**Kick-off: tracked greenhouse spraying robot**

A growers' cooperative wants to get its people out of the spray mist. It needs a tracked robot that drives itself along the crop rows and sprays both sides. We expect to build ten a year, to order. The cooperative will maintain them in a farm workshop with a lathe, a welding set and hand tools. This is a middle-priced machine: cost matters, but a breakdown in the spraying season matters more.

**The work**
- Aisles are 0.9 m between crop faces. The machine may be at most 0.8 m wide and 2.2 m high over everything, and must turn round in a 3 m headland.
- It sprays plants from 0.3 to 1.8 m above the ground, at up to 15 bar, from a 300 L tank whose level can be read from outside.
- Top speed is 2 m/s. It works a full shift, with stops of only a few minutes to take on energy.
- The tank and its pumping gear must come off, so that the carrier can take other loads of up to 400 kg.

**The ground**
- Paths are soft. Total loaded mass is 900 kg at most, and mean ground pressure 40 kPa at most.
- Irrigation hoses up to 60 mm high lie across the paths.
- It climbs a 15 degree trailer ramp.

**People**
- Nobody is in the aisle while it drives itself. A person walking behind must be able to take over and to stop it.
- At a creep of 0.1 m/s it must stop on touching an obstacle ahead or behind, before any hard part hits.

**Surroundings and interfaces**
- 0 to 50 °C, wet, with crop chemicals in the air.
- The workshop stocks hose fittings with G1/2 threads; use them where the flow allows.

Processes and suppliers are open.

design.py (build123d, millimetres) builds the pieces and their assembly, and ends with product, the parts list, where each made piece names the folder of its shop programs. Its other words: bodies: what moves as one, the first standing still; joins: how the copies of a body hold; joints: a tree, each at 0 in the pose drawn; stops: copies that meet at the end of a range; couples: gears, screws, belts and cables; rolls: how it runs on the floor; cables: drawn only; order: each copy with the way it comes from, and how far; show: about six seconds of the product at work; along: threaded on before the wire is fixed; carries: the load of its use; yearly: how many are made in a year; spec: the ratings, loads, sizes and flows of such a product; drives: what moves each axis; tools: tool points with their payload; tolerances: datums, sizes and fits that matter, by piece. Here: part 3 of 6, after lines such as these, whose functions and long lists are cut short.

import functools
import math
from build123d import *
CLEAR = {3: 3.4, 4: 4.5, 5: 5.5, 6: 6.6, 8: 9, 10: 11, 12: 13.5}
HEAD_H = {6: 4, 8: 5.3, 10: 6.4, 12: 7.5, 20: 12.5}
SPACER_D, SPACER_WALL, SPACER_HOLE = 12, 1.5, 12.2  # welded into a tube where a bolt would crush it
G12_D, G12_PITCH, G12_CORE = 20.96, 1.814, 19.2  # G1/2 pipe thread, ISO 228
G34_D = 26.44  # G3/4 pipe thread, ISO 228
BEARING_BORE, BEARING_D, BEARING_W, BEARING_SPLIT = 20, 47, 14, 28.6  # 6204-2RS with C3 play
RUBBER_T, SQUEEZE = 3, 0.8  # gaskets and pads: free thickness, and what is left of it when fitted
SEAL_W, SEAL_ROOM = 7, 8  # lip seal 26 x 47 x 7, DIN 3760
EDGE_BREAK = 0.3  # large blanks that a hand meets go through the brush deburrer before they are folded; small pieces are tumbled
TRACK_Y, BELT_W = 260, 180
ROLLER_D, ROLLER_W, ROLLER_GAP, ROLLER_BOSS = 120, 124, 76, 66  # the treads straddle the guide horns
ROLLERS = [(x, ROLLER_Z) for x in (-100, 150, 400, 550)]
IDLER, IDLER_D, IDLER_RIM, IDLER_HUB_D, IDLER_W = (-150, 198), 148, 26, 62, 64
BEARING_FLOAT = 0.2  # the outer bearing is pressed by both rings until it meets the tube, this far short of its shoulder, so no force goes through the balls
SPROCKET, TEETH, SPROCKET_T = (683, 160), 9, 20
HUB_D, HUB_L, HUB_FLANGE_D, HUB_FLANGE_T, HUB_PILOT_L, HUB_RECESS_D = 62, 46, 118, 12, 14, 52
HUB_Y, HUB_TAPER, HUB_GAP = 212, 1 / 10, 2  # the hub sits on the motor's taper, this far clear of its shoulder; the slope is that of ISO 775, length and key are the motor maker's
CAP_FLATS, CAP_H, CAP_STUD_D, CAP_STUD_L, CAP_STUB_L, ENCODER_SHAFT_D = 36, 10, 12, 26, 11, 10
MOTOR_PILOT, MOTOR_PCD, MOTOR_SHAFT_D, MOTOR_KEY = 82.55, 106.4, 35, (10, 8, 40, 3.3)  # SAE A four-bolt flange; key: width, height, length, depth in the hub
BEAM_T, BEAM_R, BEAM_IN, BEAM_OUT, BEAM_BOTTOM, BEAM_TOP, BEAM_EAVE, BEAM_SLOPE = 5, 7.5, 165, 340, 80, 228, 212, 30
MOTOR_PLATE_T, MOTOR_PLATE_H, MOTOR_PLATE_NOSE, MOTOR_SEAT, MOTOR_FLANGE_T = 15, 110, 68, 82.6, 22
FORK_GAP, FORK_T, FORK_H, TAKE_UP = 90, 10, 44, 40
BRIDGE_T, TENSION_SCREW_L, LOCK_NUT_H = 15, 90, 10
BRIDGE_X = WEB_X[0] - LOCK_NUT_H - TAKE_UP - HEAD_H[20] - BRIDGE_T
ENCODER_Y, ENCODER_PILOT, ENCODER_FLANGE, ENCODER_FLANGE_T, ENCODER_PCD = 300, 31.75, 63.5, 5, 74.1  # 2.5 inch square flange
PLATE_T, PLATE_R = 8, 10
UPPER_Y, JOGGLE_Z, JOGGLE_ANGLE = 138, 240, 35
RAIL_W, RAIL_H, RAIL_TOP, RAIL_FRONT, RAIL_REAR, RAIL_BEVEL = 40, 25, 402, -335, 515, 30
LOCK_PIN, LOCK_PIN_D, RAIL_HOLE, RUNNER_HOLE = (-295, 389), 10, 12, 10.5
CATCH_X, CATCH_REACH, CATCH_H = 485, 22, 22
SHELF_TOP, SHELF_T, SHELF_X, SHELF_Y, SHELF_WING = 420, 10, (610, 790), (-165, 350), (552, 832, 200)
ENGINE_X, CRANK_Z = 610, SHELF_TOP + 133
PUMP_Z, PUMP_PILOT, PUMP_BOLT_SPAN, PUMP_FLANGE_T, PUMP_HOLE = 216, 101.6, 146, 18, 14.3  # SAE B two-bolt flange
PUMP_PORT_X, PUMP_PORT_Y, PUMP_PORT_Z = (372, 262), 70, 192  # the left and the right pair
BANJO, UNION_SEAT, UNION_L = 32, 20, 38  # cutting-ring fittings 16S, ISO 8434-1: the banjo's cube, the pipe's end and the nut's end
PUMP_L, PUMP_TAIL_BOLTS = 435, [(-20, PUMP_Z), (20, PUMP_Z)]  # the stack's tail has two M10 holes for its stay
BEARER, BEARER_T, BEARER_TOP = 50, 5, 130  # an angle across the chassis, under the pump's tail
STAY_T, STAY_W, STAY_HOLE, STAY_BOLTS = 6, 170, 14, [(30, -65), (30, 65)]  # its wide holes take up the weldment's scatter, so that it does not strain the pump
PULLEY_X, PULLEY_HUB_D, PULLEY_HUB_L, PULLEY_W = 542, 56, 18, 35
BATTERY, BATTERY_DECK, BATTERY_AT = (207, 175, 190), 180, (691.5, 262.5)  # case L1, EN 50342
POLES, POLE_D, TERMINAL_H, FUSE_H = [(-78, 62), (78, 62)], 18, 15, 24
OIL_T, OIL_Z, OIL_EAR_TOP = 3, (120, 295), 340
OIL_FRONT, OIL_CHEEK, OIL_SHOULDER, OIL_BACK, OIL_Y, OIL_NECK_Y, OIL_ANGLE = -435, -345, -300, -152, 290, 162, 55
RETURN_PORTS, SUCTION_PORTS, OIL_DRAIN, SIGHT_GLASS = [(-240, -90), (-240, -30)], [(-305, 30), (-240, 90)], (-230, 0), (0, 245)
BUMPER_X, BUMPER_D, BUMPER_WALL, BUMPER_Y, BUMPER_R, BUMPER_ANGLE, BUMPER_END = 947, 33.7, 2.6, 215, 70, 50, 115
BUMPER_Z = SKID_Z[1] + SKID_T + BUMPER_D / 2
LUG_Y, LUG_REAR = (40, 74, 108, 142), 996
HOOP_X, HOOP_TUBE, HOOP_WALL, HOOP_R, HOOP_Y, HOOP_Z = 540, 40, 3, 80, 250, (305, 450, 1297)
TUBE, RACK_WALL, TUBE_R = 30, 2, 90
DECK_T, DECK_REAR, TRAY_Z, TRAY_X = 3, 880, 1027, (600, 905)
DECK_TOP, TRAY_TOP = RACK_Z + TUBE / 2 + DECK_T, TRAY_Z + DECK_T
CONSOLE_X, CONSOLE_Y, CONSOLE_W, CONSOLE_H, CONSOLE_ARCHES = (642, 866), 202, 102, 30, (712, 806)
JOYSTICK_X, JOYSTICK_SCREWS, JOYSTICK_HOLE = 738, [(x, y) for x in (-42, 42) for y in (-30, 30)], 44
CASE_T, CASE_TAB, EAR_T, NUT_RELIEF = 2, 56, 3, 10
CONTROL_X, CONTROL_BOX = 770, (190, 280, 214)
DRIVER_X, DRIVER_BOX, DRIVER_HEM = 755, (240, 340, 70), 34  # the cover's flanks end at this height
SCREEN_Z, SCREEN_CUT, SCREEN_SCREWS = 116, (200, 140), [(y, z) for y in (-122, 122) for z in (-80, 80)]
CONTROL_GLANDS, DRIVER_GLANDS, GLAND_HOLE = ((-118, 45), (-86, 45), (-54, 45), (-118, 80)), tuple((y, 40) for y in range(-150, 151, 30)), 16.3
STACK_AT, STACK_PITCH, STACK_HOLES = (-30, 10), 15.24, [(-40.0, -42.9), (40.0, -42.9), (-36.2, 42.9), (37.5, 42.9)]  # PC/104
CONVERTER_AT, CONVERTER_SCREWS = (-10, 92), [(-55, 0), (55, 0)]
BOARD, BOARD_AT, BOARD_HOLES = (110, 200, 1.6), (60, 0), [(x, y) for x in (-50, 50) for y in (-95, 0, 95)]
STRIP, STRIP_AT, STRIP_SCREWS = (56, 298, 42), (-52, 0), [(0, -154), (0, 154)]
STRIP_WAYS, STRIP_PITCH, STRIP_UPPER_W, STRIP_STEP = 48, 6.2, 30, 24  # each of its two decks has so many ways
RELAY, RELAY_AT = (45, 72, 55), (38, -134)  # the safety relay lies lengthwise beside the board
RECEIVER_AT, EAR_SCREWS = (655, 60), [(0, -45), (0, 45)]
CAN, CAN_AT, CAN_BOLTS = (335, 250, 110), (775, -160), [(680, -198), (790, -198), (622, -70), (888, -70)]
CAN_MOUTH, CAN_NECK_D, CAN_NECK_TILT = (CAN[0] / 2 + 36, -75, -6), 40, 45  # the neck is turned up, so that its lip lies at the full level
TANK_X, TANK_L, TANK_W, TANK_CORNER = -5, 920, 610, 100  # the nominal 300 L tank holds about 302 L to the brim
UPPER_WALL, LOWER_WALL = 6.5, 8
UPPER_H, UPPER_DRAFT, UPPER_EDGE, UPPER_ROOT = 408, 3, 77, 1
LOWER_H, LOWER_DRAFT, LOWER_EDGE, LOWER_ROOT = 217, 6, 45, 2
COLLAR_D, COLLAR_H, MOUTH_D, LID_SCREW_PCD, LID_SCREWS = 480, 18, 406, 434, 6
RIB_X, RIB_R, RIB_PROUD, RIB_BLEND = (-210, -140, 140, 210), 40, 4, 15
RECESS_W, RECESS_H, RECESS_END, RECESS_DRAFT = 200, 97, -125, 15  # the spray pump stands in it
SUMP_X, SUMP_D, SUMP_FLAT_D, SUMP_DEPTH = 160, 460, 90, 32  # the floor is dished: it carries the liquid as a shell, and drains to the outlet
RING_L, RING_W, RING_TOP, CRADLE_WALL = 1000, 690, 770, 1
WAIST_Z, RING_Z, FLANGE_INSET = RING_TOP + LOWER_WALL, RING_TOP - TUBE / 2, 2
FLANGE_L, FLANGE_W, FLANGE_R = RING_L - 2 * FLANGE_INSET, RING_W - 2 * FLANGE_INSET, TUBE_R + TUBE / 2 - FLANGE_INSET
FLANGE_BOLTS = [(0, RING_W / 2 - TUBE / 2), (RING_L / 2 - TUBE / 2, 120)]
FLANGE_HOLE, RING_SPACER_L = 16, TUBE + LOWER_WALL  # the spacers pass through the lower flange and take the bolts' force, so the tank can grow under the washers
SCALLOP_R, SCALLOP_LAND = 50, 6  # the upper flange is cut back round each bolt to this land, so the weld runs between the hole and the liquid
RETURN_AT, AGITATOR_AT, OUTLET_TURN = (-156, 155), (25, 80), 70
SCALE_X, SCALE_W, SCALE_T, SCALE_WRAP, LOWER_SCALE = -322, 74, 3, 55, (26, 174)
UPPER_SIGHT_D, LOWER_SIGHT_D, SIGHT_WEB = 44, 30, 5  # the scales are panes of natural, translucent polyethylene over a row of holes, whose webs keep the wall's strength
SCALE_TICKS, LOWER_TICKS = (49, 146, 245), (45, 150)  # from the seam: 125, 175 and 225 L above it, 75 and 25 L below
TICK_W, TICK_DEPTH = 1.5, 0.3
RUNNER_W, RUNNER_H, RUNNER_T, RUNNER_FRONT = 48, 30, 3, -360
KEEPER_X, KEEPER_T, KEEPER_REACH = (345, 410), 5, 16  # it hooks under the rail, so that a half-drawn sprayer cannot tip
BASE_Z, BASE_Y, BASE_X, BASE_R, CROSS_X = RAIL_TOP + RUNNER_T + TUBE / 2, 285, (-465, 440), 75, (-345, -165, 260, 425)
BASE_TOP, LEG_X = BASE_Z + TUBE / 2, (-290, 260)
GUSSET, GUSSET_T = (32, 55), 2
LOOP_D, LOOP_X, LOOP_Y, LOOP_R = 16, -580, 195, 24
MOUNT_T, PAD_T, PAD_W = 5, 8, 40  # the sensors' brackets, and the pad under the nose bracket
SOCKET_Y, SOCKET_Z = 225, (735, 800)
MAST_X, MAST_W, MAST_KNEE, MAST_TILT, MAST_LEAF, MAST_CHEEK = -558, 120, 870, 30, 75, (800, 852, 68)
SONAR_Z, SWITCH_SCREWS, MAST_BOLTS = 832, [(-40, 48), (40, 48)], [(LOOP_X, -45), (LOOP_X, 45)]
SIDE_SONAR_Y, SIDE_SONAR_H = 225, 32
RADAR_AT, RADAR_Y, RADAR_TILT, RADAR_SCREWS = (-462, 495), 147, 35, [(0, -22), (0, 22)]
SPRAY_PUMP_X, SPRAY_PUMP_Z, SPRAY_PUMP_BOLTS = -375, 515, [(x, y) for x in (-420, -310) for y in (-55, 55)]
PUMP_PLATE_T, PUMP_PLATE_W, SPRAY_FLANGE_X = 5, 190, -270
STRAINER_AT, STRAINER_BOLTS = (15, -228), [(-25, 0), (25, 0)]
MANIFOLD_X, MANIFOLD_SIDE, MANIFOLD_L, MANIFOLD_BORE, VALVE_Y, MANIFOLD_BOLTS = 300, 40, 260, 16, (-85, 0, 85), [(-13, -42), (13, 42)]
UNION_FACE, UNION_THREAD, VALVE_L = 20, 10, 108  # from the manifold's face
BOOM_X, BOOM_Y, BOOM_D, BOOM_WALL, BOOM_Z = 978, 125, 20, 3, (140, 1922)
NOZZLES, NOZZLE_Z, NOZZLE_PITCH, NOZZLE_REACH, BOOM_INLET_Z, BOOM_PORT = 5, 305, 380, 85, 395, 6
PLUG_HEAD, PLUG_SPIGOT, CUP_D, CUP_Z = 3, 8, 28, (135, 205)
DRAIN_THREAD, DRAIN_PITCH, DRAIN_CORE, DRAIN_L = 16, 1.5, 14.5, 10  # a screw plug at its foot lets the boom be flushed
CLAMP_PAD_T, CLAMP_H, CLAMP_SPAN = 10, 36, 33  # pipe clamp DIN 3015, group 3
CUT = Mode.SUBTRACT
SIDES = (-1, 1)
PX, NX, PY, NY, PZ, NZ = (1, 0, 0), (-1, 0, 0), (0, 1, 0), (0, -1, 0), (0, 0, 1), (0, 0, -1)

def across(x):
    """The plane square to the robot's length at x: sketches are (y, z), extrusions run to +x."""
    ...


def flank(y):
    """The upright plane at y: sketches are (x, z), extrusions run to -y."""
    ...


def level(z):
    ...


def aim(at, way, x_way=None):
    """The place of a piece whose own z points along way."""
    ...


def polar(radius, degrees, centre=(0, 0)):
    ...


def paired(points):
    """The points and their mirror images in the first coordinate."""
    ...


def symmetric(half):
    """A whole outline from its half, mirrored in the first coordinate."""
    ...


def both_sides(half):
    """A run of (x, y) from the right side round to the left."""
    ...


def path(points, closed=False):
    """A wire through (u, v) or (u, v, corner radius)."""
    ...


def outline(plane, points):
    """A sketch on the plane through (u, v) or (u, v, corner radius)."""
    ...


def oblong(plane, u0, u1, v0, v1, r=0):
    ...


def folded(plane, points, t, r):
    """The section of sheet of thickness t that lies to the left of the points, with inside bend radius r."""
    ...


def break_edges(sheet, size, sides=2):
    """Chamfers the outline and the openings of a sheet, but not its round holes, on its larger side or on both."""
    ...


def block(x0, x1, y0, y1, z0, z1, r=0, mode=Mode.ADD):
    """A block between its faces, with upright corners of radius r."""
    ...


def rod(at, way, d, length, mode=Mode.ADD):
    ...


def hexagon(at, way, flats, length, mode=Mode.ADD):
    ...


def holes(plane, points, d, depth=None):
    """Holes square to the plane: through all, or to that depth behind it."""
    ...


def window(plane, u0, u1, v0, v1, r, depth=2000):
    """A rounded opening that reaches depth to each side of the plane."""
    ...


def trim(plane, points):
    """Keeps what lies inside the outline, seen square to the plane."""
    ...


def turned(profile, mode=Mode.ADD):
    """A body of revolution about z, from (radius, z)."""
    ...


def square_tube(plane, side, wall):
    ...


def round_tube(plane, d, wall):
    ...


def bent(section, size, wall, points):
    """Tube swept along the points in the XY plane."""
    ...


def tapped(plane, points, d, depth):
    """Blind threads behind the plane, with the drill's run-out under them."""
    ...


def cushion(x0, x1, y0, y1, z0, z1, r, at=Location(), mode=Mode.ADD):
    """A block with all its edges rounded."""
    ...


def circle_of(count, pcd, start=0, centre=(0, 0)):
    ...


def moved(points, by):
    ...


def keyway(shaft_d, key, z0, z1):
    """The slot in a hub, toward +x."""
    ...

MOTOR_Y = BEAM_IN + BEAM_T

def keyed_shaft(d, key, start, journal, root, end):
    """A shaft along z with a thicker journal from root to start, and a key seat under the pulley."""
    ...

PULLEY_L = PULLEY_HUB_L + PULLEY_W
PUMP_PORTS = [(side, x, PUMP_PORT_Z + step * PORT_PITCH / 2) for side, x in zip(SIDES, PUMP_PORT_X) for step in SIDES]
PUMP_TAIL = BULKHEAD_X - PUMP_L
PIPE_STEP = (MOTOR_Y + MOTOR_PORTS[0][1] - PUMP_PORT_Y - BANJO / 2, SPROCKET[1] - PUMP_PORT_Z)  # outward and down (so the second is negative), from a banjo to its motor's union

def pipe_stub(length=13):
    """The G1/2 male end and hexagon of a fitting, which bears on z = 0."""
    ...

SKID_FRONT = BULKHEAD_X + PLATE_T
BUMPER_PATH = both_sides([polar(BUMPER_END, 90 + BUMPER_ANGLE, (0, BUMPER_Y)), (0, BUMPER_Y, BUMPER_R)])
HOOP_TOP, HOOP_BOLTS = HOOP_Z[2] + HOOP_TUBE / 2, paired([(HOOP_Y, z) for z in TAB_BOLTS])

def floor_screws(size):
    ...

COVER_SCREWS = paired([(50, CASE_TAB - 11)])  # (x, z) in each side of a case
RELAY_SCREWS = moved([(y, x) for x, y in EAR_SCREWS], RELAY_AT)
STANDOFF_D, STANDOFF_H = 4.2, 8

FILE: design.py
def make_terminal_strip():
    """Two decks of screw terminals, each way with a clamp toward the glands and one toward the board."""
    a, b, top, upper = STRIP[0] / 2, STRIP[1] / 2, STRIP[2], STRIP_UPPER_W / 2
    ways = [(k - (STRIP_WAYS - 1) / 2) * STRIP_PITCH for k in range(STRIP_WAYS)]
    with BuildPart() as strip:
        extrude(outline(Plane.XZ, symmetric([(a, 0), (a, STRIP_STEP), (upper, STRIP_STEP), (upper, top)])), b, both=True)
        block(-7, 7, -b - 11, b + 11, 0, EAR_T, 3)
        for x, z in ((a - 6, STRIP_STEP), (upper - 6, top)):
            holes(level(z), paired([(x, y) for y in ways]), 4, 4)
        holes(Plane.XY, STRIP_SCREWS, CLEAR[4])
    return strip.part


def make_driver_board():
    with BuildPart() as board:
        block(-BOARD[0] / 2, BOARD[0] / 2, -BOARD[1] / 2, BOARD[1] / 2, 0, BOARD[2])
        holes(Plane.XY, BOARD_HOLES, 3.2)
    return board.part


@functools.cache
def make_stack_board(chips):
    """A PC/104 card on its four spacers, with the bus connector and its larger chips (x, y, side)."""
    floor = STACK_PITCH - 1.6
    with BuildPart() as card:
        block(-45.1, 45.1, -47.9, 47.9, floor, STACK_PITCH)
        block(-36, 36, -38, -28, 4, floor)
        for x, y in STACK_HOLES:
            rod((x, y, 0), PZ, 6, floor)
        for x, y, side in chips:
            block(x - side / 2, x + side / 2, y - side / 2, y + side / 2, STACK_PITCH, STACK_PITCH + 3.5)
        block(-25, 25, 38, 47, STACK_PITCH, STACK_PITCH + 9)
        holes(Plane.XY, STACK_HOLES, 3.2)
    return card.part


def make_converter():
    with BuildPart() as converter:
        block(-60, 60, -15, 15, 0, EAR_T, 2)
        block(-48, 48, -18, 18, 0, 75, 2)
        with Locations(*[(x, 0, 75) for x in range(-40, 41, 10)]):
            Box(5, 40, 16, mode=CUT)
        holes(Plane.XY, CONVERTER_SCREWS, CLEAR[4])
    return converter.part


def make_screen():
    """7 inch panel-mount touch screen; its bezel bears on x = 0."""
    with BuildPart() as screen:
        extrude(oblong(Plane.YZ, -140, 140, -98, 98, 5), 16)
        extrude(oblong(across(-32), 1 - SCREEN_CUT[0] / 2, SCREEN_CUT[0] / 2 - 1, 1 - SCREEN_CUT[1] / 2, SCREEN_CUT[1] / 2 - 1, 4), 32)
        window(across(16), -92, 68, -50, 50, 3, 3)
        for z in range(-45, 46, 18):
            rod((16, 92, z), PX, 10, 2)
        holes(Plane.YZ, SCREEN_SCREWS, CLEAR[4])
        holes(across(16), SCREEN_SCREWS, 9, 16 - EAR_T)
    return screen.part


def make_screen_glass():
    with BuildPart() as glass:
        extrude(oblong(across(13), -91.5, 67.5, -49.5, 49.5, 3), 2)
    return glass.part


def eared_box(length, width, height):
    block(-14, 14, -53, 53, 0, EAR_T, 4)
    block(-length / 2, length / 2, -width / 2, width / 2, 0, height, 4)
    holes(Plane.XY, EAR_SCREWS, CLEAR[4])


def make_compass():
    with BuildPart() as compass:
        eared_box(72, 72, 74)
        rod((0, 0, 74), PZ, 30, 2)
        rod((36, 0, 45), PX, 12, 12)
    return compass.part


def make_receiver():
    with BuildPart() as receiver:
        eared_box(36, 74, 55)
        rod((0, 22, 55), PZ, 9, 70)
    return receiver.part


def make_safety_relay():
    with BuildPart() as relay:
        eared_box(*RELAY)
        for side in SIDES:
            window(level(RELAY[2]), -RELAY[0], RELAY[0], side * 22, side * RELAY[1], 0, 16)
        holes(level(RELAY[2] - 16), [(x, side * 29) for x in range(-18, 19, 6) for side in SIDES], 4, 4)
    return relay.part


@functools.cache
def make_joystick():
    """The enabling button on top of its grip lies under the thumb."""
    with BuildPart() as joystick:
        block(-49, 49, -42, 42, 0, EAR_T, 6)
        turned([(0, -42), (20, -42), (20, 3), (42, 3), (42, 16, 6), (33, 22), (35, 34, 4), (25, 40), (27, 52, 4), (17, 58), (18, 70, 3), (10, 78), (10, 92), (15, 100), (18, 150, 60), (17, 186, 12), (0, 186)])
        rod((0, 0, 186), PZ, 10, 2)
        holes(Plane.XY, JOYSTICK_SCREWS, CLEAR[4])
    return joystick.part


def panel_body():
    """What a 22 mm device has behind its panel."""
    rod((0, 0, 0), NZ, 22, 40)
    rod((0, 0, 0), PZ, 30, 6)


def make_stop_button():
    with BuildPart() as button:
        panel_body()
        turned([(0, 6), (10, 6), (10, 18), (20, 20), (20, 32, 8), (0, 32)])
    return button.part


def make_reset_button():
    with BuildPart() as button:
        panel_body()
        turned([(0, 6), (11, 6), (11, 11, 2), (0, 11)])
    return button.part


def make_mode_switch():
    with BuildPart() as switch:
        panel_body()
        rod((0, 0, 6), PZ, 24, 4)
        cushion(-12, 12, -3, 3, 8, 20, 2)
    return switch.part


def make_key_switch():
    with BuildPart() as switch:
        panel_body()
        rod((0, 0, 6), PZ, 22, 10)
        cushion(-11, 11, -2, 2, 14, 38, 1.5)
    return switch.part


CAN_BOSS_H, CAN_NECK = 5, Pos(*CAN_MOUTH) * Rot(0, CAN_NECK_TILT, 0)


def make_fuel_can():
    """Two pressed halves with a seam between two beads, four tapped bosses on top and the neck at the rear; the bosses bear on z = 0."""
    a, b, top = CAN[0] / 2, CAN[1] / 2, -CAN_BOSS_H
    middle, inward = top - CAN[2] / 2, -Plane(CAN_NECK).z_dir
    with BuildPart() as can:
        cushion(-a, a, -b, b, top - CAN[2], top, 32)
        block(-a - 3, a + 3, -b - 3, b + 3, middle - 3, middle + 3, 36)
        for z in (middle - 17, middle + 17):
            for side in SIDES:
                cushion(45 - a, a - 45, side * (b - 2.5) - 5.5, side * (b - 2.5) + 5.5, z - 5.5, z + 5.5, 5)
        rod(CAN_MOUTH, tuple(inward), CAN_NECK_D, 76)
        cushion(-a + 1.5, a - 1.5, -b + 1.5, b - 1.5, top - CAN[2] + 1.5, top - 1.5, 31, mode=CUT)
        rod(CAN_MOUTH, tuple(inward), CAN_NECK_D - 3, 80, CUT)
        for x, y in moved(CAN_BOLTS, (-CAN_AT[0], -CAN_AT[1])):
            rod((x, y, 0), NZ, 18, 20)
            rod((x, y, 0), NZ, 6, 16, CUT)
        rod((-110, 20, top - CAN[2] + 1), NZ, 14, 14)
    return can.part


def make_fuel_cap():
    with BuildPart() as cap:
        turned([(0, 0), (CAN_NECK_D / 2, 0), (CAN_NECK_D / 2, -18), (27, -18), (27, 10, 5), (0, 10)])
        with Locations(*[Pos(*p, -4) for p in circle_of(10, 60)]):
            Cylinder(5, 30, mode=CUT)
    return cap.part


# ---------------------------------------------------------------- Spray tank
def tub(height, draft, edge, inset):
    with BuildPart() as body:
        a, b = TANK_L / 2 - inset, TANK_W / 2 - inset
        extrude(oblong(Plane.XY, -a, a, -b, b, TANK_CORNER - inset), height - inset, taper=draft)
        fillet(body.edges().group_by(Axis.Z)[-1], edge - inset)
    return body.part


UPPER_FLAT = UPPER_H / math.cos(math.radians(UPPER_DRAFT)) - UPPER_EDGE * math.tan(math.radians(45 - UPPER_DRAFT / 2))  # up the wall to the shoulder


@functools.cache
def upper_body(inset):
    """The upper half, solid: its outside, or with the wall as inset its inside."""
    top, r = UPPER_H + COLLAR_H - inset, COLLAR_D / 2 - inset * math.tan(math.atan2(50, 25) / 2)
    rib = Solid.revolve(outline(Plane.XZ, [(0, -10), (RIB_R - inset, -10), (RIB_R - inset, UPPER_FLAT + 25 - inset, RIB_R - inset - 2), (0, UPPER_FLAT + 25 - inset)]), 360, Axis.Z)
    with BuildPart() as body:
        add(tub(UPPER_H, UPPER_DRAFT, UPPER_EDGE, inset))
        turned([(0, top - 50), (r + 25, top - 50), (r, top, 15 - inset), (0, top)])
        add([(Pos(x, side * (TANK_W / 2 - RIB_R + RIB_PROUD), 0) * Rot(side * UPPER_DRAFT, 0, 0) * rib).split(Plane.XY) for x in RIB_X for side in SIDES])
        fillet([edge for edge in body.edges(Select.NEW) if edge.center().Z > UPPER_WALL], RIB_BLEND + inset)
    return body.part


@functools.cache
def lower_body(inset):
    """The lower half, solid and bottom up, with the recess for the pump at the front and the sump behind it."""
    grow, floor = inset * math.tan(math.radians(45 - RECESS_DRAFT / 2)), LOWER_H - RECESS_H - inset
    half, ease = RECESS_W / 2 + grow, inset * math.tan(math.atan2(2 * SUMP_DEPTH, SUMP_D - SUMP_FLAT_D) / 2)
    with BuildPart() as recess:
        extrude(oblong(level(floor), -TANK_L, RECESS_END + grow, -half, half, 50 + grow), 2 * RECESS_H, taper=-RECESS_DRAFT)
        fillet(recess.edges().group_by(Axis.Z)[0], 25 + inset)
    with BuildPart() as body:
        add(tub(LOWER_H, LOWER_DRAFT, LOWER_EDGE, inset))
        add(recess.part, mode=CUT)
        fillet(body.edges(Select.NEW), 18 - inset)
        add(Pos(SUMP_X, 0, LOWER_H - inset) * Solid.make_cone(SUMP_D / 2 - ease, SUMP_FLAT_D / 2 - ease, SUMP_DEPTH))
    return body.part


def on_wall(draft, way, along, height, depth=0):
    """The place of a fitting on the outside of a half's wall that looks toward way, at a depth into it."""
    out, tilt = Vector(way), math.radians(draft)
    foot = out * ((TANK_L if way[0] else TANK_W) / 2 - height * math.tan(tilt)) + Vector(abs(way[1]), abs(way[0]), 0) * along + Vector(0, 0, height)
    normal = out * math.cos(tilt) + Vector(0, 0, math.sin(tilt))
    return Plane(origin=foot - normal * depth, x_dir=normal.cross(out.cross(Vector(PZ))), z_dir=normal).location


RETURN_PLACE, AGITATOR_PLACE = on_wall(UPPER_DRAFT, NX, *RETURN_AT), on_wall(LOWER_DRAFT, PY, *AGITATOR_AT)
OUTLET_PLACE = Pos(SUMP_X, 0, LOWER_H + SUMP_DEPTH) * Rot(0, 0, OUTLET_TURN)
FLANGE_HOLES = FLANGE_BOLTS + [(-x, -y) for x, y in FLANGE_BOLTS]
SCALLOPS = [(side * x, side * y) for side in SIDES for x, y in ((FLANGE_BOLTS[0][0], TANK_W / 2 + SCALLOP_LAND + SCALLOP_R), (TANK_L / 2 + SCALLOP_LAND + SCALLOP_R, FLANGE_BOLTS[1][1]))]
UPPER_SIGHTS = [on_wall(UPPER_DRAFT, NY, SCALE_X, SCALE_TICKS[0] + k * (UPPER_SIGHT_D + SIGHT_WEB)) for k in range(7)]
LOWER_SIGHTS = [on_wall(LOWER_DRAFT, PY, SCALE_X, LOWER_TICKS[0] + k * (LOWER_SIGHT_D + SIGHT_WEB)) for k in range(4)]
SIGHT_DEPTH = 28
SMALL_PORT, LARGE_PORT = 21.5, 34


def tank_half(half, body, wall, root):
    add(body(0))
    block(-FLANGE_L / 2, FLANGE_L / 2, -FLANGE_W / 2, FLANGE_W / 2, 0, wall, FLANGE_R)
    fillet(half.faces().filter_by(Plane.XY).group_by(Axis.Z)[1][0].inner_wires()[0].edges(), root)
    add(body(wall), mode=CUT)


def sight_holes(places, d):
    for place in places:
        holes(Plane(place).offset(2), [(0, 0)], d, SIGHT_DEPTH)


def make_tank_top():
    with BuildPart() as half:
        tank_half(half, upper_body, UPPER_WALL, UPPER_ROOT)
        holes(Plane.XY, SCALLOPS, 2 * SCALLOP_R)
        sight_holes(UPPER_SIGHTS, UPPER_SIGHT_D)
        holes(Plane.XY, [(0, 0)], MOUTH_D)
        holes(Plane.XY, circle_of(LID_SCREWS, LID_SCREW_PCD), CLEAR[5])
        holes(Plane(RETURN_PLACE).offset(2), [(0, 0)], SMALL_PORT, 15)
    return half.part


def make_tank_bottom():
    with BuildPart() as half:
        tank_half(half, lower_body, LOWER_WALL, LOWER_ROOT)
        holes(Plane.XY, [(x, -y) for x, y in FLANGE_HOLES], FLANGE_HOLE)
        sight_holes(LOWER_SIGHTS, LOWER_SIGHT_D)
        holes(Plane(AGITATOR_PLACE).offset(2), [(0, 0)], SMALL_PORT, 15)
        holes(Plane(OUTLET_PLACE).offset(2), [(0, 0)], LARGE_PORT, 15)
    return half.part


SCALE_KNEE = UPPER_FLAT + UPPER_EDGE * math.tan(math.radians(SCALE_WRAP / 2))
SCALE_PATH = [(UPPER_WALL + 7, 0), (SCALE_KNEE, 0), polar(SCALE_KNEE - UPPER_FLAT + 3, -SCALE_WRAP, (SCALE_KNEE, 0))]


def ticks(stations, length):
    return [oblong(level(SCALE_T - TICK_DEPTH), x - TICK_W / 2, x + TICK_W / 2, -length / 2, length / 2, TICK_W / 2 - 0.05) for x in stations]


def make_level_scale():
    """Is welded all round over the sight holes in the left wall, and bends over the shoulder: x runs up the wall, z out of it. A tick for each 50 litres, up to 225."""
    with BuildPart() as scale_strip:
        extrude(folded(flank(SCALE_W / 2), SCALE_PATH, SCALE_T, UPPER_EDGE), SCALE_W)
        split(bisect_by=level(SCALE_PATH[-1][1] + 2))
        extrude(ticks(SCALE_TICKS, SCALE_W - 8), TICK_DEPTH, mode=CUT)
    return scale_strip.part


def make_lower_scale():
    with BuildPart() as scale_strip:
        block(*LOWER_SCALE, -SCALE_W / 2 + 12, SCALE_W / 2 - 12, 0, SCALE_T)
        extrude(ticks(LOWER_TICKS, SCALE_W - 32), TICK_DEPTH, mode=CUT)
    return scale_strip.part


LID_THREAD, LID_PITCH, LID_RING_T, LID_DEPTH = 390, 12, 6, 18


def make_lid_gasket():
    with BuildPart() as gasket:
        rod((0, 0, 0), PZ, 452, RUBBER_T)
        holes(Plane.XY, [(0, 0)], MOUTH_D + 2)
        holes(Plane.XY, circle_of(LID_SCREWS, LID_SCREW_PCD), 5)
    return gasket.part


def make_lid_ring():
    with BuildPart() as ring:
        turned([(227.5, 0), (227.5, LID_RING_T, 3), (LID_THREAD / 2, LID_RING_T), (LID_THREAD / 2, -22), (180, -22), (180, -26), (MOUTH_D / 2 - 1, -26), (MOUTH_D / 2 - 1, 0)])
        holes(Plane.XY, circle_of(LID_SCREWS, LID_SCREW_PCD), CLEAR[5])
    return ring.part


def make_lid():
    """Double-walled; its inside is left undrawn."""
    with BuildPart() as lid:
        turned([(0, -LID_DEPTH), (LID_THREAD / 2, -LID_DEPTH), (LID_THREAD / 2, LID_RING_T), (208, LID_RING_T), (208, 11, 3), (190, 11), (186, 7), (0, 7)])
        for turn in (0, 90):
            cushion(-192, 192, -8, 8, 4, 22, 5, Rot(0, 0, turn))
        rod((0, 0, 7), PZ, 44, 17)
        holes(Plane.XY, [(0, 0)], 4)
    return lid.part

def make_basket():
    with BuildPart() as basket:
        turned([(0, -200), (150, -200), (178, -22), (LID_THREAD / 2 - 0.2, -22), (LID_THREAD / 2 - 0.2, -18.5), (176, -18.5), (148, -198), (0, -198)])
        with Locations(*[Rot(0, 0, a) * Pos(95, 0, -199) for a in range(0, 360, 20)]):
            Box(80, 3, 6, mode=CUT)
    return basket.part


@functools.cache
def make_tank_elbow(d, tail_d, rise, mouth):
    """Tank fitting with a hose tail along +x; its collar bears on z = 0, and mouth is its opening into the tank."""
    with BuildPart() as elbow:
        turned([(0, -20), (d / 2, -20), (d / 2, 0), (d / 2 + 12, 0), (d / 2 + 12, 6), (d / 2 + 4, 8), (d / 2 + 4, rise + d / 2 + 2, 8), (0, rise + d / 2 + 2)])
        rod((0, 0, rise), PX, tail_d, 45)
        rod((0, 0, rise), NZ, tail_d - 7, rise + 16, CUT)
        rod((0, 0, rise), NZ, mouth, 90, CUT)
        rod((0, 0, rise), PX, tail_d - 8, 50, CUT)
    return elbow.part


# ---------------------------------------------------------------- Cradle
RING_PATH = symmetric([(RING_L / 2 - TUBE / 2, 0), (RING_L / 2 - TUBE / 2, RING_W / 2 - TUBE / 2, TUBE_R)])
BASE_PATH = both_sides([(BASE_X[1], BASE_Y), (BASE_X[0], BASE_Y, BASE_R)])
LOOP_PATH = both_sides([(TANK_X - RING_L / 2, LOOP_Y), (LOOP_X, LOOP_Y, LOOP_R)])
LEG_RISE, LEG_RUN = RING_TOP - TUBE - BASE_TOP, RING_W / 2 - TUBE / 2 - BASE_Y
LEG_LEAN, LEG_L = math.degrees(math.atan2(LEG_RUN, LEG_RISE)), math.hypot(LEG_RUN, LEG_RISE)
CROSS_L, SOCKET_L, RUNNER_PIN = 2 * BASE_Y - TUBE, SOCKET_Z[1] - SOCKET_Z[0], RAIL_TOP + RUNNER_T - LOCK_PIN[1]


@functools.cache
def make_ring_half():
    with BuildPart() as ring:
        bent(square_tube, TUBE, CRADLE_WALL, RING_PATH)
        holes(Plane.XY, FLANGE_BOLTS, SPACER_HOLE)
    return ring.part


def make_base_bow():
    with BuildPart() as bow:
        bent(square_tube, TUBE, CRADLE_WALL, BASE_PATH)
    return bow.part


@functools.cache
def make_square_cap():
    with BuildPart() as cap:
        block(-TUBE / 2, TUBE / 2, -TUBE / 2, TUBE / 2, 0, 3, 2 * CRADLE_WALL)
        extrude(square_tube(level(-10), TUBE - 2 * CRADLE_WALL + 0.06, 2), 10)
    return cap.part


@functools.cache
def make_cradle_leg():
    slope = TUBE * LEG_RUN / LEG_RISE
    with BuildPart() as leg:
        extrude(square_tube(level(-TUBE), TUBE, CRADLE_WALL), LEG_L + 2 * TUBE)
        trim(Plane.YZ, [(-TUBE, -slope), (TUBE, slope), (TUBE, LEG_L + slope), (-TUBE, LEG_L - slope)])
    return leg.part


@functools.cache
def make_runner():
    """A channel that straddles the rail; its back is z = 0."""
    half = RUNNER_W / 2
    with BuildPart() as runner:
        extrude(outline(across(RUNNER_FRONT), symmetric([(half, 0), (half, RUNNER_H), (half - RUNNER_T, RUNNER_H), (half - RUNNER_T, RUNNER_T)])), CATCH_X - RUNNER_FRONT)
        holes(Plane.XZ, [(LOCK_PIN[0], RUNNER_PIN)], RUNNER_HOLE)
    return runner.part


@functools.cache
def make_runner_keeper():
    """Lies under the runner's outer flange, y = 0; its corners are cut back to find the rail."""
    half = (KEEPER_X[1] - KEEPER_X[0]) / 2
    with BuildPart() as keeper:
        extrude(outline(level(-KEEPER_T), symmetric([(half, 4, 2), (half, -4), (half - 12, -KEEPER_REACH, 3)])), KEEPER_T)
    return keeper.part


@functools.cache
def make_leg_gusset():
    """Stands in the corner between a leg, x = 0, and the ring, z = 0."""
    with BuildPart() as gusset:
        extrude(outline(Plane.XZ, [(0, 0), (GUSSET[0], 0), (GUSSET[0], -18, 5), (8, -GUSSET[1], 5), (0, -GUSSET[1])]), GUSSET_T / 2, both=True)
    return gusset.part


@functools.cache
def make_lock_pin():
    """Self-locking pin: two balls stand out behind the runner's far flange."""
    with BuildPart() as pin:
        turned([(0, -RUNNER_W - 12), (3.5, -RUNNER_W - 12), (LOCK_PIN_D / 2, -RUNNER_W - 9), (LOCK_PIN_D / 2, 0), (9, 0), (9, 6), (6, 12), (13, 26), (13, 30, 2), (0, 30)])
        with Locations(*[(side * 3.8, 0, -RUNNER_W - 2) for side in SIDES]):
            Sphere(2)
    return pin.part


def make_nose_loop():
    with BuildPart() as loop:
        sweep(Plane(origin=LOOP_PATH[0], z_dir=NX) * Face(Wire.make_circle(LOOP_D / 2)), path(LOOP_PATH))
    return loop.part


def make_nose_pad():
    with BuildPart() as pad:
        block(LOOP_X - PAD_W / 2, LOOP_X + PAD_W / 2, -MAST_W / 2, MAST_W / 2, -PAD_T, 0, 4)
        holes(Plane.XY, MAST_BOLTS, 6)
    return pad.part


MAST_FOOT = RING_Z + LOOP_D / 2 + PAD_T
LEAF = Plane(origin=(MAST_X, 0, MAST_KNEE), x_dir=PY, z_dir=(math.cos(math.radians(MAST_TILT)), 0, math.sin(math.radians(MAST_TILT))))  # the face that the switch box lies on


def make_nose_bracket():
    """Carries the front sonar between two cheeks, and the switch box above it."""
    low, high, reach = MAST_CHEEK
    half = MAST_W / 2 + 3 * MOUNT_T
    with BuildPart() as bracket:
        extrude(folded(flank(MAST_W / 2), [(LOOP_X - PAD_W / 2, MAST_FOOT), (MAST_X, MAST_FOOT), (MAST_X, MAST_KNEE), polar(MAST_LEAF, 90 + MAST_TILT, (MAST_X, MAST_KNEE))], MOUNT_T, MOUNT_T), MAST_W)
        extrude(folded(level(low), both_sides([(MAST_X + reach, half), (MAST_X - MOUNT_T, half)]), MOUNT_T, MOUNT_T), high - low)
        holes(Plane.YZ, [(0, SONAR_Z)], 30.5)
        holes(LEAF, SWITCH_SCREWS, CLEAR[4] + 0.5, MOUNT_T)
        holes(level(MAST_FOOT + MOUNT_T), MAST_BOLTS, CLEAR[6], MOUNT_T)
    return bracket.part


def make_switch_box():
    """Three toggles for the spray valves; it lies on z = 0, and y runs up its face."""
    with BuildPart() as box:
        cushion(-80, 80, 4, 100, 0, 70, 4)
        for side in SIDES:
            rod((side * 45, 4, 35), NY, 14, 10)
        holes(Plane((0, 0, 0), x_dir=NX, z_dir=NZ), SWITCH_SCREWS, 4, 13)
    return box.part


def make_switch_toggles():
    with BuildPart() as toggles:
        extrude(oblong(flank(101), -66, 66, 24, 46, 4), 1)
        for x in (-48, 0, 48):
            hexagon((x, 101, 35), PY, 16, 4)
            rod((x, 105, 35), PY, 9, 16)
    return toggles.part


@functools.cache
def make_sonar(d, front, back):
    """A threaded barrel; the collar of its front nut bears on z = 0."""
    with BuildPart() as sonar:
        rod((0, 0, -back), PZ, d, front + back)
        hexagon((0, 0, 0), PZ, d + 6, 4)
        rod((0, 0, -back), NZ, 12, 12)
    return sonar.part


@functools.cache
def make_sonar_head(d, length):
    with BuildPart() as head:
        turned([(0, 0), (d / 2 - d / 5, 0), (d / 2, length / 3), (d / 2, length, 1.5), (d / 2 - 3, length), (d / 2 - 3, length - 1), (0, length - 1)])
    return head.part


@functools.cache
def make_sonar_tab():
    with BuildPart() as tab:
        extrude(outline(Plane.XZ, symmetric([(13, 0), (17, 14, 6), (17, SIDE_SONAR_H + 17, 14)])), MOUNT_T)
        holes(Plane.XZ, [(0, SIDE_SONAR_H)], 18.5)
    return tab.part


RADAR = aim((RADAR_AT[0], RADAR_Y, RADAR_AT[1]), PY) * Rot(0, 0, -RADAR_TILT)


def make_radar_bracket():
    """Stands on the base bow and the first cross tube."""
    front, rear, top = BASE_X[0] - TUBE / 2 - 5, CROSS_X[0] + TUBE / 2, RADAR_AT[1] + 32
    with BuildPart() as bracket:
        extrude(outline(flank(RADAR_Y), [(front, BASE_TOP), (rear, BASE_TOP), (rear, BASE_TOP + 15, 8), (RADAR_AT[0] + 15, top, 20), (front, top, 10)]), MOUNT_T)
        holes(Plane(RADAR), RADAR_SCREWS, CLEAR[6])
    return bracket.part


def make_radar():
    """Ground-speed radar: it is bolted by its side, z = 0, and looks along -x."""
    with BuildPart() as radar:
        cushion(-35, 35, -40, 40, 0, 86, 8)
        rod((-35, 0, 43), PX, 60, 2, CUT)
        rod((35, 0, 43), PX, 12, 10)
        holes(Plane((0, 0, 0), x_dir=PX, z_dir=NZ), RADAR_SCREWS, 6, 16)
    return radar.part


def make_pump_plate(edge=EDGE_BREAK):
    with BuildPart() as plate:
        block(BASE_X[0] - 8, CROSS_X[1] + 8, -PUMP_PLATE_W / 2, PUMP_PLATE_W / 2, 0, PUMP_PLATE_T, 8)
        holes(Plane.XY, SPRAY_PUMP_BOLTS, CLEAR[8])
        break_edges(plate, edge)
    return plate.part


def make_valve_plate():
    with BuildPart() as plate:
        block(CROSS_X[2] - 8, CROSS_X[3] + 8, -105, 105, 0, DECK_T, 8)
        holes(Plane.XY, moved(MANIFOLD_BOLTS, (MANIFOLD_X, 0)), CLEAR[6])
    return plate.part


def make_strainer_plate():
    with BuildPart() as plate:
        block(-42, 42, -BASE_Y - 8 - STRAINER_AT[1], 22, 0, DECK_T, 6)
        holes(Plane.XY, STRAINER_BOLTS, CLEAR[6])
    return plate.part


# ---------------------------------------------------------------- Spray circuit
SPRAY_FOOT = BASE_TOP + PUMP_PLATE_T - SPRAY_PUMP_Z
SPRAY_FACE, SPRAY_SHAFT_D, SPRAY_KEY, SPRAY_BOLTS = SPRAY_FLANGE_X - SPRAY_PUMP_X, 25, (8, 7, 28, 3.3), paired([(MOTOR_PCD / 2, 0)])


def make_spray_pump():
    """Twin diaphragm pump with two outlets on its air dome; the origin is the middle of its crankcase, and the motor's flange lies toward +x."""
    with BuildPart() as pump:
        rod((-55, 0, 0), PX, 112, 110)
        rod((55, 0, 0), PX, 90, SPRAY_FACE - 55)
        extrude(outline(across(SPRAY_FACE - 20), symmetric([(25, -50, 30), (67, -14, 14), (67, 14, 14), (25, 50, 30)])), 20)
        block(-58, 78, -68, 68, SPRAY_FOOT, SPRAY_FOOT + 20, 10)
        block(-35, 35, -35, 35, SPRAY_FOOT, 0)
        for side in SIDES:
            rod((0, 0, 0), (0, side, 0), 78, 72)
            rod((0, side * 72, 0), (0, side, 0), 100, 28)
            for x, z in circle_of(4, 78, 45):
                hexagon((x, side * 100, z), (0, side, 0), 13, 6)
        cushion(-28, 28, -28, 28, 40, 118, 24)
        rod((-20, 0, 66), NX, 18, 60)
        rod((0, 0, 92), PX, 12, 50)
        rod((-30, 50, -36), NX, 30, 35)
        holes(across(SPRAY_FACE), [(0, 0)], MOTOR_PILOT + 0.1, 8)
        holes(across(SPRAY_FACE), [(0, 0)], 42.2, SPRAY_FACE + 30)
        holes(across(SPRAY_FACE), SPRAY_BOLTS, 12, 20)
        for x, y in SPRAY_PUMP_BOLTS:
            rod((x - SPRAY_PUMP_X, y, SPRAY_FOOT), PZ, 8, 18, CUT)
    return pump.part


def make_spray_pump_cap():
    with BuildPart() as cap:
        turned([(0, 0), (24, 0), (24, 26, 8), (0, 26)])
    return cap.part


def make_spray_crank():
    """Origin at the pump's flange; z runs rearward."""
    with BuildPart() as crank:
        turned([(0, -SPRAY_FACE - 29.9), (21, -SPRAY_FACE - 29.9), (21, -10), (SPRAY_SHAFT_D / 2, -10), (SPRAY_SHAFT_D / 2, -56), (0, -56)])
        keyway(SPRAY_SHAFT_D, SPRAY_KEY, -56, -10)
    return crank.part


SPRAY_PORTS, SPRAY_PORT_Y, COUPLER_L = (80, 118), 48, 62


@functools.cache
def make_coupler_nipple():
    with BuildPart() as nipple:
        pipe_stub()
        turned([(0, 8), (8.6, 8), (8.6, 30), (7, 32), (0, 32)])
        holes(Plane.XY, [(0, 0)], 10)
    return nipple.part


@functools.cache
def make_coupler_socket():
    """Pulling its sleeve back frees the hose, so that the sprayer can come off."""
    with BuildPart() as socket:
        turned([(8.6, 12), (16, 12, 1), (16, 20), (14.5, 22), (14.5, 30), (16, 32), (16, 38, 1), (12, 38), (12, 50), (0, 50), (0, 32), (8.6, 32)])
        hexagon((0, 0, 50), PZ, 24, COUPLER_L - 50)
        holes(Plane.XY, [(0, 0)], 10)
    return socket.part


def make_spray_motor():
    """Orbital motor with an SAE A two-bolt flange; the flange's face is x = 0."""
    with BuildPart() as motor:
        extrude(outline(Plane.YZ, symmetric([(25, -50, 30), (67, -14, 14), (67, 14, 14), (25, 50, 30)])), 13)
        rod((-6, 0, 0), PX, MOTOR_PILOT, 6)
        rod((13, 0, 0), PX, 76, 50)
        rod((60, 0, 0), PX, 92, 80)
        block(62, 136, 0, SPRAY_PORT_Y, -18, 18, 4)
        for x in SPRAY_PORTS:
            rod((x, SPRAY_PORT_Y, 0), NY, G12_D, 16, CUT)
        holes(Plane((-6, 0, 0), z_dir=NX), [(0, 0)], 30.2, 40)
        holes(Plane.YZ, SPRAY_BOLTS, CLEAR[12])
    return motor.part


def make_spray_motor_shaft():
    with BuildPart() as shaft:
        keyed_shaft(SPRAY_SHAFT_D, SPRAY_KEY, -10, 30, 33.9, -54)
    return shaft.part


STRAINER_H = 68


def make_strainer():
    with BuildPart() as strainer:
        block(-36, 36, -16, 16, 0, 18, 4)
        cushion(-42, 42, -40, 40, 14, 112, 26)
        rod((-80, 0, STRAINER_H), PX, 30, 160)
        rod((0, -38, STRAINER_H - 5), NY, 72, 22)
        rod((0, -60, STRAINER_H - 5), NY, 26, 12)
        rod((0, -49, STRAINER_H - 30), NZ, 14, 22)
        holes(Plane((0, 0, 0), z_dir=NZ, x_dir=PX), STRAINER_BOLTS, 6, 16)
    return strainer.part


MANIFOLD_Z, PORT_DEPTH, PORT_DRILL, MANIFOLD_THREAD = BASE_TOP + DECK_T + MANIFOLD_SIDE / 2, 16, 22, 15


def make_manifold():
    half = MANIFOLD_SIDE / 2
    with BuildPart() as manifold:
        Box(MANIFOLD_SIDE, MANIFOLD_L, MANIFOLD_SIDE)
        holes(Plane.XZ, [(0, 0)], MANIFOLD_BORE)
        for side in SIDES:
            rod((0, side * MANIFOLD_L / 2, 0), (0, -side, 0), G12_D, PORT_DEPTH, CUT)
            rod((0, side * MANIFOLD_L / 2, 0), (0, -side, 0), G12_CORE, PORT_DRILL, CUT)
        holes(across(half), [(y, 0) for y in VALVE_Y], G12_D, PORT_DEPTH)
        holes(across(half), [(y, 0) for y in VALVE_Y], G12_CORE, PORT_DRILL)
        tapped(Plane((0, 0, -half), x_dir=PX, z_dir=NZ), [(x, -y) for x, y in MANIFOLD_BOLTS], 6, MANIFOLD_THREAD)
    return manifold.part


@functools.cache
def make_valve_nipple():
    """Screws into the manifold; a valve's union nut draws the valve onto the O-ring in its face."""
    with BuildPart() as nipple:
        pipe_stub(11)
        rod((0, 0, 8), PZ, G34_D, UNION_FACE - 8)
        holes(Plane.XY, [(0, 0)], 10)
    return nipple.part


@functools.cache
def make_union_nut():
    """Captive behind the valve's collar."""
    with BuildPart() as nut:
        hexagon((0, 0, UNION_FACE - UNION_THREAD), PZ, 32, UNION_THREAD + 6)
        holes(level(UNION_FACE + 3), [(0, 0)], G34_D, UNION_THREAD + 3)
        holes(Plane.XY, [(0, 0)], 19)
    return nut.part


@functools.cache
def make_spray_valve():
    """Diaphragm valve: its collar bears on the nipple without turning, its coil stands toward +x, its hose tail points along +z."""
    with BuildPart() as valve:
        turned([(0, UNION_FACE), (12, UNION_FACE), (12, UNION_FACE + 3), (9, UNION_FACE + 3), (9, 36), (16, 36), (16, 92), (8.5, 92), (8.5, VALVE_L), (0, VALVE_L)])
        rod((0, 0, 64), PX, 50, 26)
        rod((26, 0, 64), PX, 72, 14)
        rod((40, 0, 64), PX, 44, 14)
        rod((54, 0, 55), PX, 10, 22)
        rod((76, 0, 55), PX, 28, 6)
        rod((40, 0, 85), PX, 24, 48)
        holes(Plane.XY, [(0, 0)], 10)
    return valve.part


def make_hose_tail():
    with BuildPart() as tail:
        pipe_stub()
        rod((0, 0, 8), PZ, 17, 28)
        holes(Plane.XY, [(0, 0)], 10)
    return tail.part


def make_pressure_sensor():
    with BuildPart() as sensor:
        pipe_stub()
        rod((0, 0, 8), PZ, 24, 42)
        cushion(-14, 14, -14, 14, 48, 78, 3)
    return sensor.part


NOZZLE_HEIGHTS = [NOZZLE_Z + k * NOZZLE_PITCH for k in range(NOZZLES)]


@functools.cache
def make_boom():
    with BuildPart() as boom:
        extrude(round_tube(level(BOOM_Z[0]), BOOM_D, BOOM_WALL), BOOM_Z[1] - BOOM_Z[0])
        holes(across(BOOM_D), [(0, z) for z in NOZZLE_HEIGHTS], BOOM_PORT, BOOM_D)
        holes(Plane.YZ, [(0, BOOM_INLET_Z)], BOOM_PORT + 2, BOOM_D)
        rod((0, 0, BOOM_Z[0]), PZ, DRAIN_THREAD, DRAIN_L + 4, CUT)
        rod((0, 0, BOOM_Z[0]), PZ, DRAIN_CORE, DRAIN_L + 8, CUT)
    return boom.part


PLUG_PROFILE = [(BOOM_D / 2 - BOOM_WALL - 0.6, -PLUG_SPIGOT), (BOOM_D / 2 - BOOM_WALL - 0.1, 0.5 - PLUG_SPIGOT), (BOOM_D / 2 - BOOM_WALL - 0.1, 0), (BOOM_D / 2, 0), (BOOM_D / 2, PLUG_HEAD)]


@functools.cache
def make_boom_plug():
    with BuildPart() as plug:
        turned([(0, -PLUG_SPIGOT), *PLUG_PROFILE, (0, PLUG_HEAD)])
    return plug.part


def saddle(reach, stem_d, bore):
    """A clamp eye round the boom, with a stem along +x."""
    rod((0, 0, -12), PZ, 30, 24)
    rod((0, 0, 0), PX, stem_d, reach)
    block(-24, 0, -6, 6, -9, 9, 2)
    holes(Plane.XY, [(0, 0)], BOOM_D)
    rod((0, 0, 0), PX, bore, reach - 4, CUT)


@functools.cache
def make_nozzle_holder():
    with BuildPart() as holder:
        saddle(NOZZLE_REACH + 9, 16, BOOM_PORT)
        hexagon((20, 0, 0), PX, 19, 10)
        rod((NOZZLE_REACH, -10, 0), PY, 20, 42)
        rod((12, 0, 0), PX, BOOM_PORT, 30, CUT)
        rod((NOZZLE_REACH, -4, 0), PY, BOOM_PORT + 1, 40, CUT)
        rod((NOZZLE_REACH - 14, 0, 0), PX, BOOM_PORT, 14, CUT)
    return holder.part


@functools.cache
def make_nozzle_cap():
    """Bayonet cap with its flat-fan tip; it bears on z = 0."""
    with BuildPart() as cap:
        turned([(10, -10), (15, -10), (15, 8, 3), (7, 8), (7, 16, 3), (0.6, 16), (0.6, 10), (3.5, 6), (3.5, 0), (10, 0)])
        for side in SIDES:
            block(-3, 3, side * 13, side * 23, -8, 6, 1)
        block(-0.8, 0.8, -8, 8, 14, 16, mode=CUT)
    return cap.part


@functools.cache
def make_boom_inlet():
    with BuildPart() as inlet:
        saddle(48, 17, BOOM_PORT + 2)
        rod((40, 0, 0), PX, BOOM_PORT + 2, 10, CUT)
    return inlet.part


@functools.cache
def make_clamp_half():
    with BuildPart() as half:
        block(-15, 15, -25, 25, 0, CLAMP_H / 2 - 0.4, 4)
        holes(Plane.YZ, [(0, CLAMP_H / 2)], BOOM_D)
        holes(Plane.XY, [(0, side * CLAMP_SPAN / 2) for side in SIDES], CLEAR[6])
    return half.part


# ---------------------------------------------------------------- Places
def flank_at(side, point, y, facing=1):
    """On that side at (x, z) and y, with z outward (or inward) and x up."""
    return aim((point[0], side * y, point[1]), (0, side * facing, 0), PZ)


def handed(side, x, y, z):
    """A piece drawn for the right side, turned round for the left."""
    return Pos(x, side * y, z) * Rot(0, 0, 90 - 90 * side)


def under(place):
    return place * Rot(180, 0, 0)


def behind(places, grip):
    """Where the nuts of these screws lie."""
    return [under(place * Pos(0, 0, -grip)) for place in places]


ROLLER_PLACES = [flank_at(side, at, TRACK_Y) for side in SIDES for at in ROLLERS]
IDLER_PLACES = [flank_at(side, IDLER, TRACK_Y) for side in SIDES]
WHEEL_PLACES = [(place, ROLLER_W / 2) for place in ROLLER_PLACES] + [(place, IDLER_W / 2) for place in IDLER_PLACES]
BEARING_PLACES = [place * Pos(0, 0, z) for place, face in WHEEL_PLACES for z in (SEAL_ROOM - face, face - SEAL_ROOM - BEARING_W + BEARING_FLOAT)]
MOTOR_PLACES = [flank_at(side, SPROCKET, MOTOR_Y) for side in SIDES]
MOTOR_CASES = [place * Rot(0, 0, -90 * side) for side, place in zip(SIDES, MOTOR_PLACES)]  # their ports look forward
MOTOR_BOLT_PLACES = [place * Pos(*at, MOTOR_PLATE_T) for place in MOTOR_PLACES for at in circle_of(4, MOTOR_PCD, 45)]
ENCODER_PLACES = [flank_at(side, SPROCKET, ENCODER_Y) for side in SIDES]
AXLE_ENDS = [flank_at(side, at, BEAM_OUT) for side in SIDES for at in ROLLERS] + [place * Rot(turn, 0, 0) * Pos(0, 0, FORK_GAP / 2 + FORK_T) for place in IDLER_PLACES for turn in (180, 0)]
CAP_Y, TENSION_X, INNER_Y = HUB_Y + HUB_L, BRIDGE_X + BRIDGE_T + HEAD_H[20], UPPER_Y - PLATE_T
COUPLING_PLACES = [flank_at(side, SPROCKET, CAP_Y + CAP_H + 1) for side in SIDES]
ENGINE, CRANK = Pos(ENGINE_X, 0, CRANK_Z), aim((PULLEY_X + PULLEY_L, 0, CRANK_Z), NX)
ENGINE_PULLEY, PUMP_PULLEY = aim((PULLEY_X, 0, CRANK_Z), PX), aim((PULLEY_X, 0, PUMP_Z), PX)
PUMP_BOLT_PLACES = [aim((SKID_FRONT, side * PUMP_BOLT_SPAN / 2, PUMP_Z), PX) for side in SIDES]
BANJO_PLACES = [Pos(x, side * (PUMP_PORT_Y + BANJO / 2), z) for side, x, z in PUMP_PORTS]
PIPE_PLACES = [aim((0, side * (PUMP_PORT_Y + BANJO / 2), z), (0, -PIPE_STEP[1], side * PIPE_STEP[0])) for side, _, z in PUMP_PORTS]
STAY = Pos(PUMP_TAIL, 0, BEARER_TOP)
STAY_FEET, STAY_HEADS = [STAY * Pos(*at, STAY_T) for at in STAY_BOLTS], [aim((PUMP_TAIL - STAY_T, *at), NX) for at in PUMP_TAIL_BOLTS]
PORT_PLACES = [Pos(*at, OIL_Z[1]) for at in RETURN_PORTS] + [aim((*OIL_DRAIN, OIL_Z[0]), NZ), aim((OIL_FRONT, *SIGHT_GLASS), NX)]
SUCTION_PLACES = [Pos(*at, OIL_Z[1]) for at in SUCTION_PORTS]
TERMINALS = [Pos(*at, SHELF_TOP + BATTERY_DECK + 2) for at in moved(POLES, BATTERY_AT)]
BUMPER_ENDS = [Pos(BUMPER_X, 0, BUMPER_Z) * aim((*BUMPER_PATH[k], 0), (*polar(1, side * (90 + BUMPER_ANGLE)), 0), PZ) for side, k in zip(SIDES, (-1, 0))]
BACKINGS = [aim((LOOP_X - LOOP_D / 2, 0, RING_Z - LOOP_D / 2), NX, PY), aim((LUG_REAR, 0, BUMPER_Z), PX, PY), aim((OIL_FRONT, 0, OIL_Z[0] + 16), NX, PY)]
CONTROL, DRIVER = Pos(CONTROL_X, 0, DECK_TOP), Pos(DRIVER_X, 0, TRAY_TOP)
CASES = [(CONTROL, CONTROL_BOX, CONTROL_GLANDS), (DRIVER, DRIVER_BOX, DRIVER_GLANDS)]
GLAND_PLACES = [place * aim((-size[0] / 2, y, z), NX) for place, size, glands in CASES for y, z in glands]
STACK, SCREEN, BOARD_PLACE = CONTROL * Pos(*STACK_AT, CASE_T), CONTROL * Pos(CONTROL_BOX[0] / 2, 0, SCREEN_Z), DRIVER * Pos(*BOARD_AT, STANDOFF_H)
CONSOLE_TOP, COMPASS, RECEIVER = DECK_TOP + CONSOLE_H, Pos(HOOP_X, 0, HOOP_TOP), Pos(*RECEIVER_AT, DECK_TOP)
COMPASS_SCREWS, RECEIVER_SCREWS = ([place * Pos(*at, EAR_T) for at in EAR_SCREWS] for place in (COMPASS, RECEIVER))
COVER_PLACES = [place * flank_at(side, at, size[1] / 2) for place, size, _ in CASES for side in SIDES for at in COVER_SCREWS]
FLOOR_PLACES = [CONTROL * Pos(*at, CASE_T) for at in floor_screws(CONTROL_BOX)] + [under(DRIVER * Pos(*at, -DECK_T)) for at in floor_screws(DRIVER_BOX)]
CONVERTER_PLACES = [CONTROL * Pos(*at, CASE_T + EAR_T) for at in moved(CONVERTER_SCREWS, CONVERTER_AT)]
STRIP_PLACES = [DRIVER * Pos(*at, CASE_T + EAR_T) for at in moved(STRIP_SCREWS, STRIP_AT)]
RELAY_PLACES = [DRIVER * Pos(*at, CASE_T + EAR_T) for at in RELAY_SCREWS]
SCREEN_PLACES = [SCREEN * aim((EAR_T, *at), PX) for at in SCREEN_SCREWS]
JOYSTICK_PLACES = [Pos(*at, CONSOLE_TOP + EAR_T) for side in SIDES for at in moved(JOYSTICK_SCREWS, (JOYSTICK_X, side * CONSOLE_Y))]
CLINCH_NUTS = [(sheet, place) for sheet, places in {
    "Control box-1": behind(COVER_PLACES[:4], 2 * CASE_T) + behind(CONVERTER_PLACES, EAR_T + CASE_T),
    "Screen panel-1": behind(SCREEN_PLACES, EAR_T + CASE_T),
    "Driver box-1": behind(COVER_PLACES[4:], 2 * CASE_T) + behind(FLOOR_PLACES[4:], CASE_T + DECK_T) + behind(STRIP_PLACES + RELAY_PLACES, EAR_T + CASE_T),
    "Deck-1": behind(FLOOR_PLACES[:4], CASE_T + DECK_T) + behind(RECEIVER_SCREWS, EAR_T + DECK_T),
    "Console-1": behind(JOYSTICK_PLACES[:4], EAR_T + CASE_T),
    "Console-2": behind(JOYSTICK_PLACES[4:], EAR_T + CASE_T),
}.items() for place in places]
UPPER = Pos(TANK_X, 0, WAIST_Z)
LOWER, COLLAR = under(UPPER), UPPER * Pos(0, 0, UPPER_H + COLLAR_H)
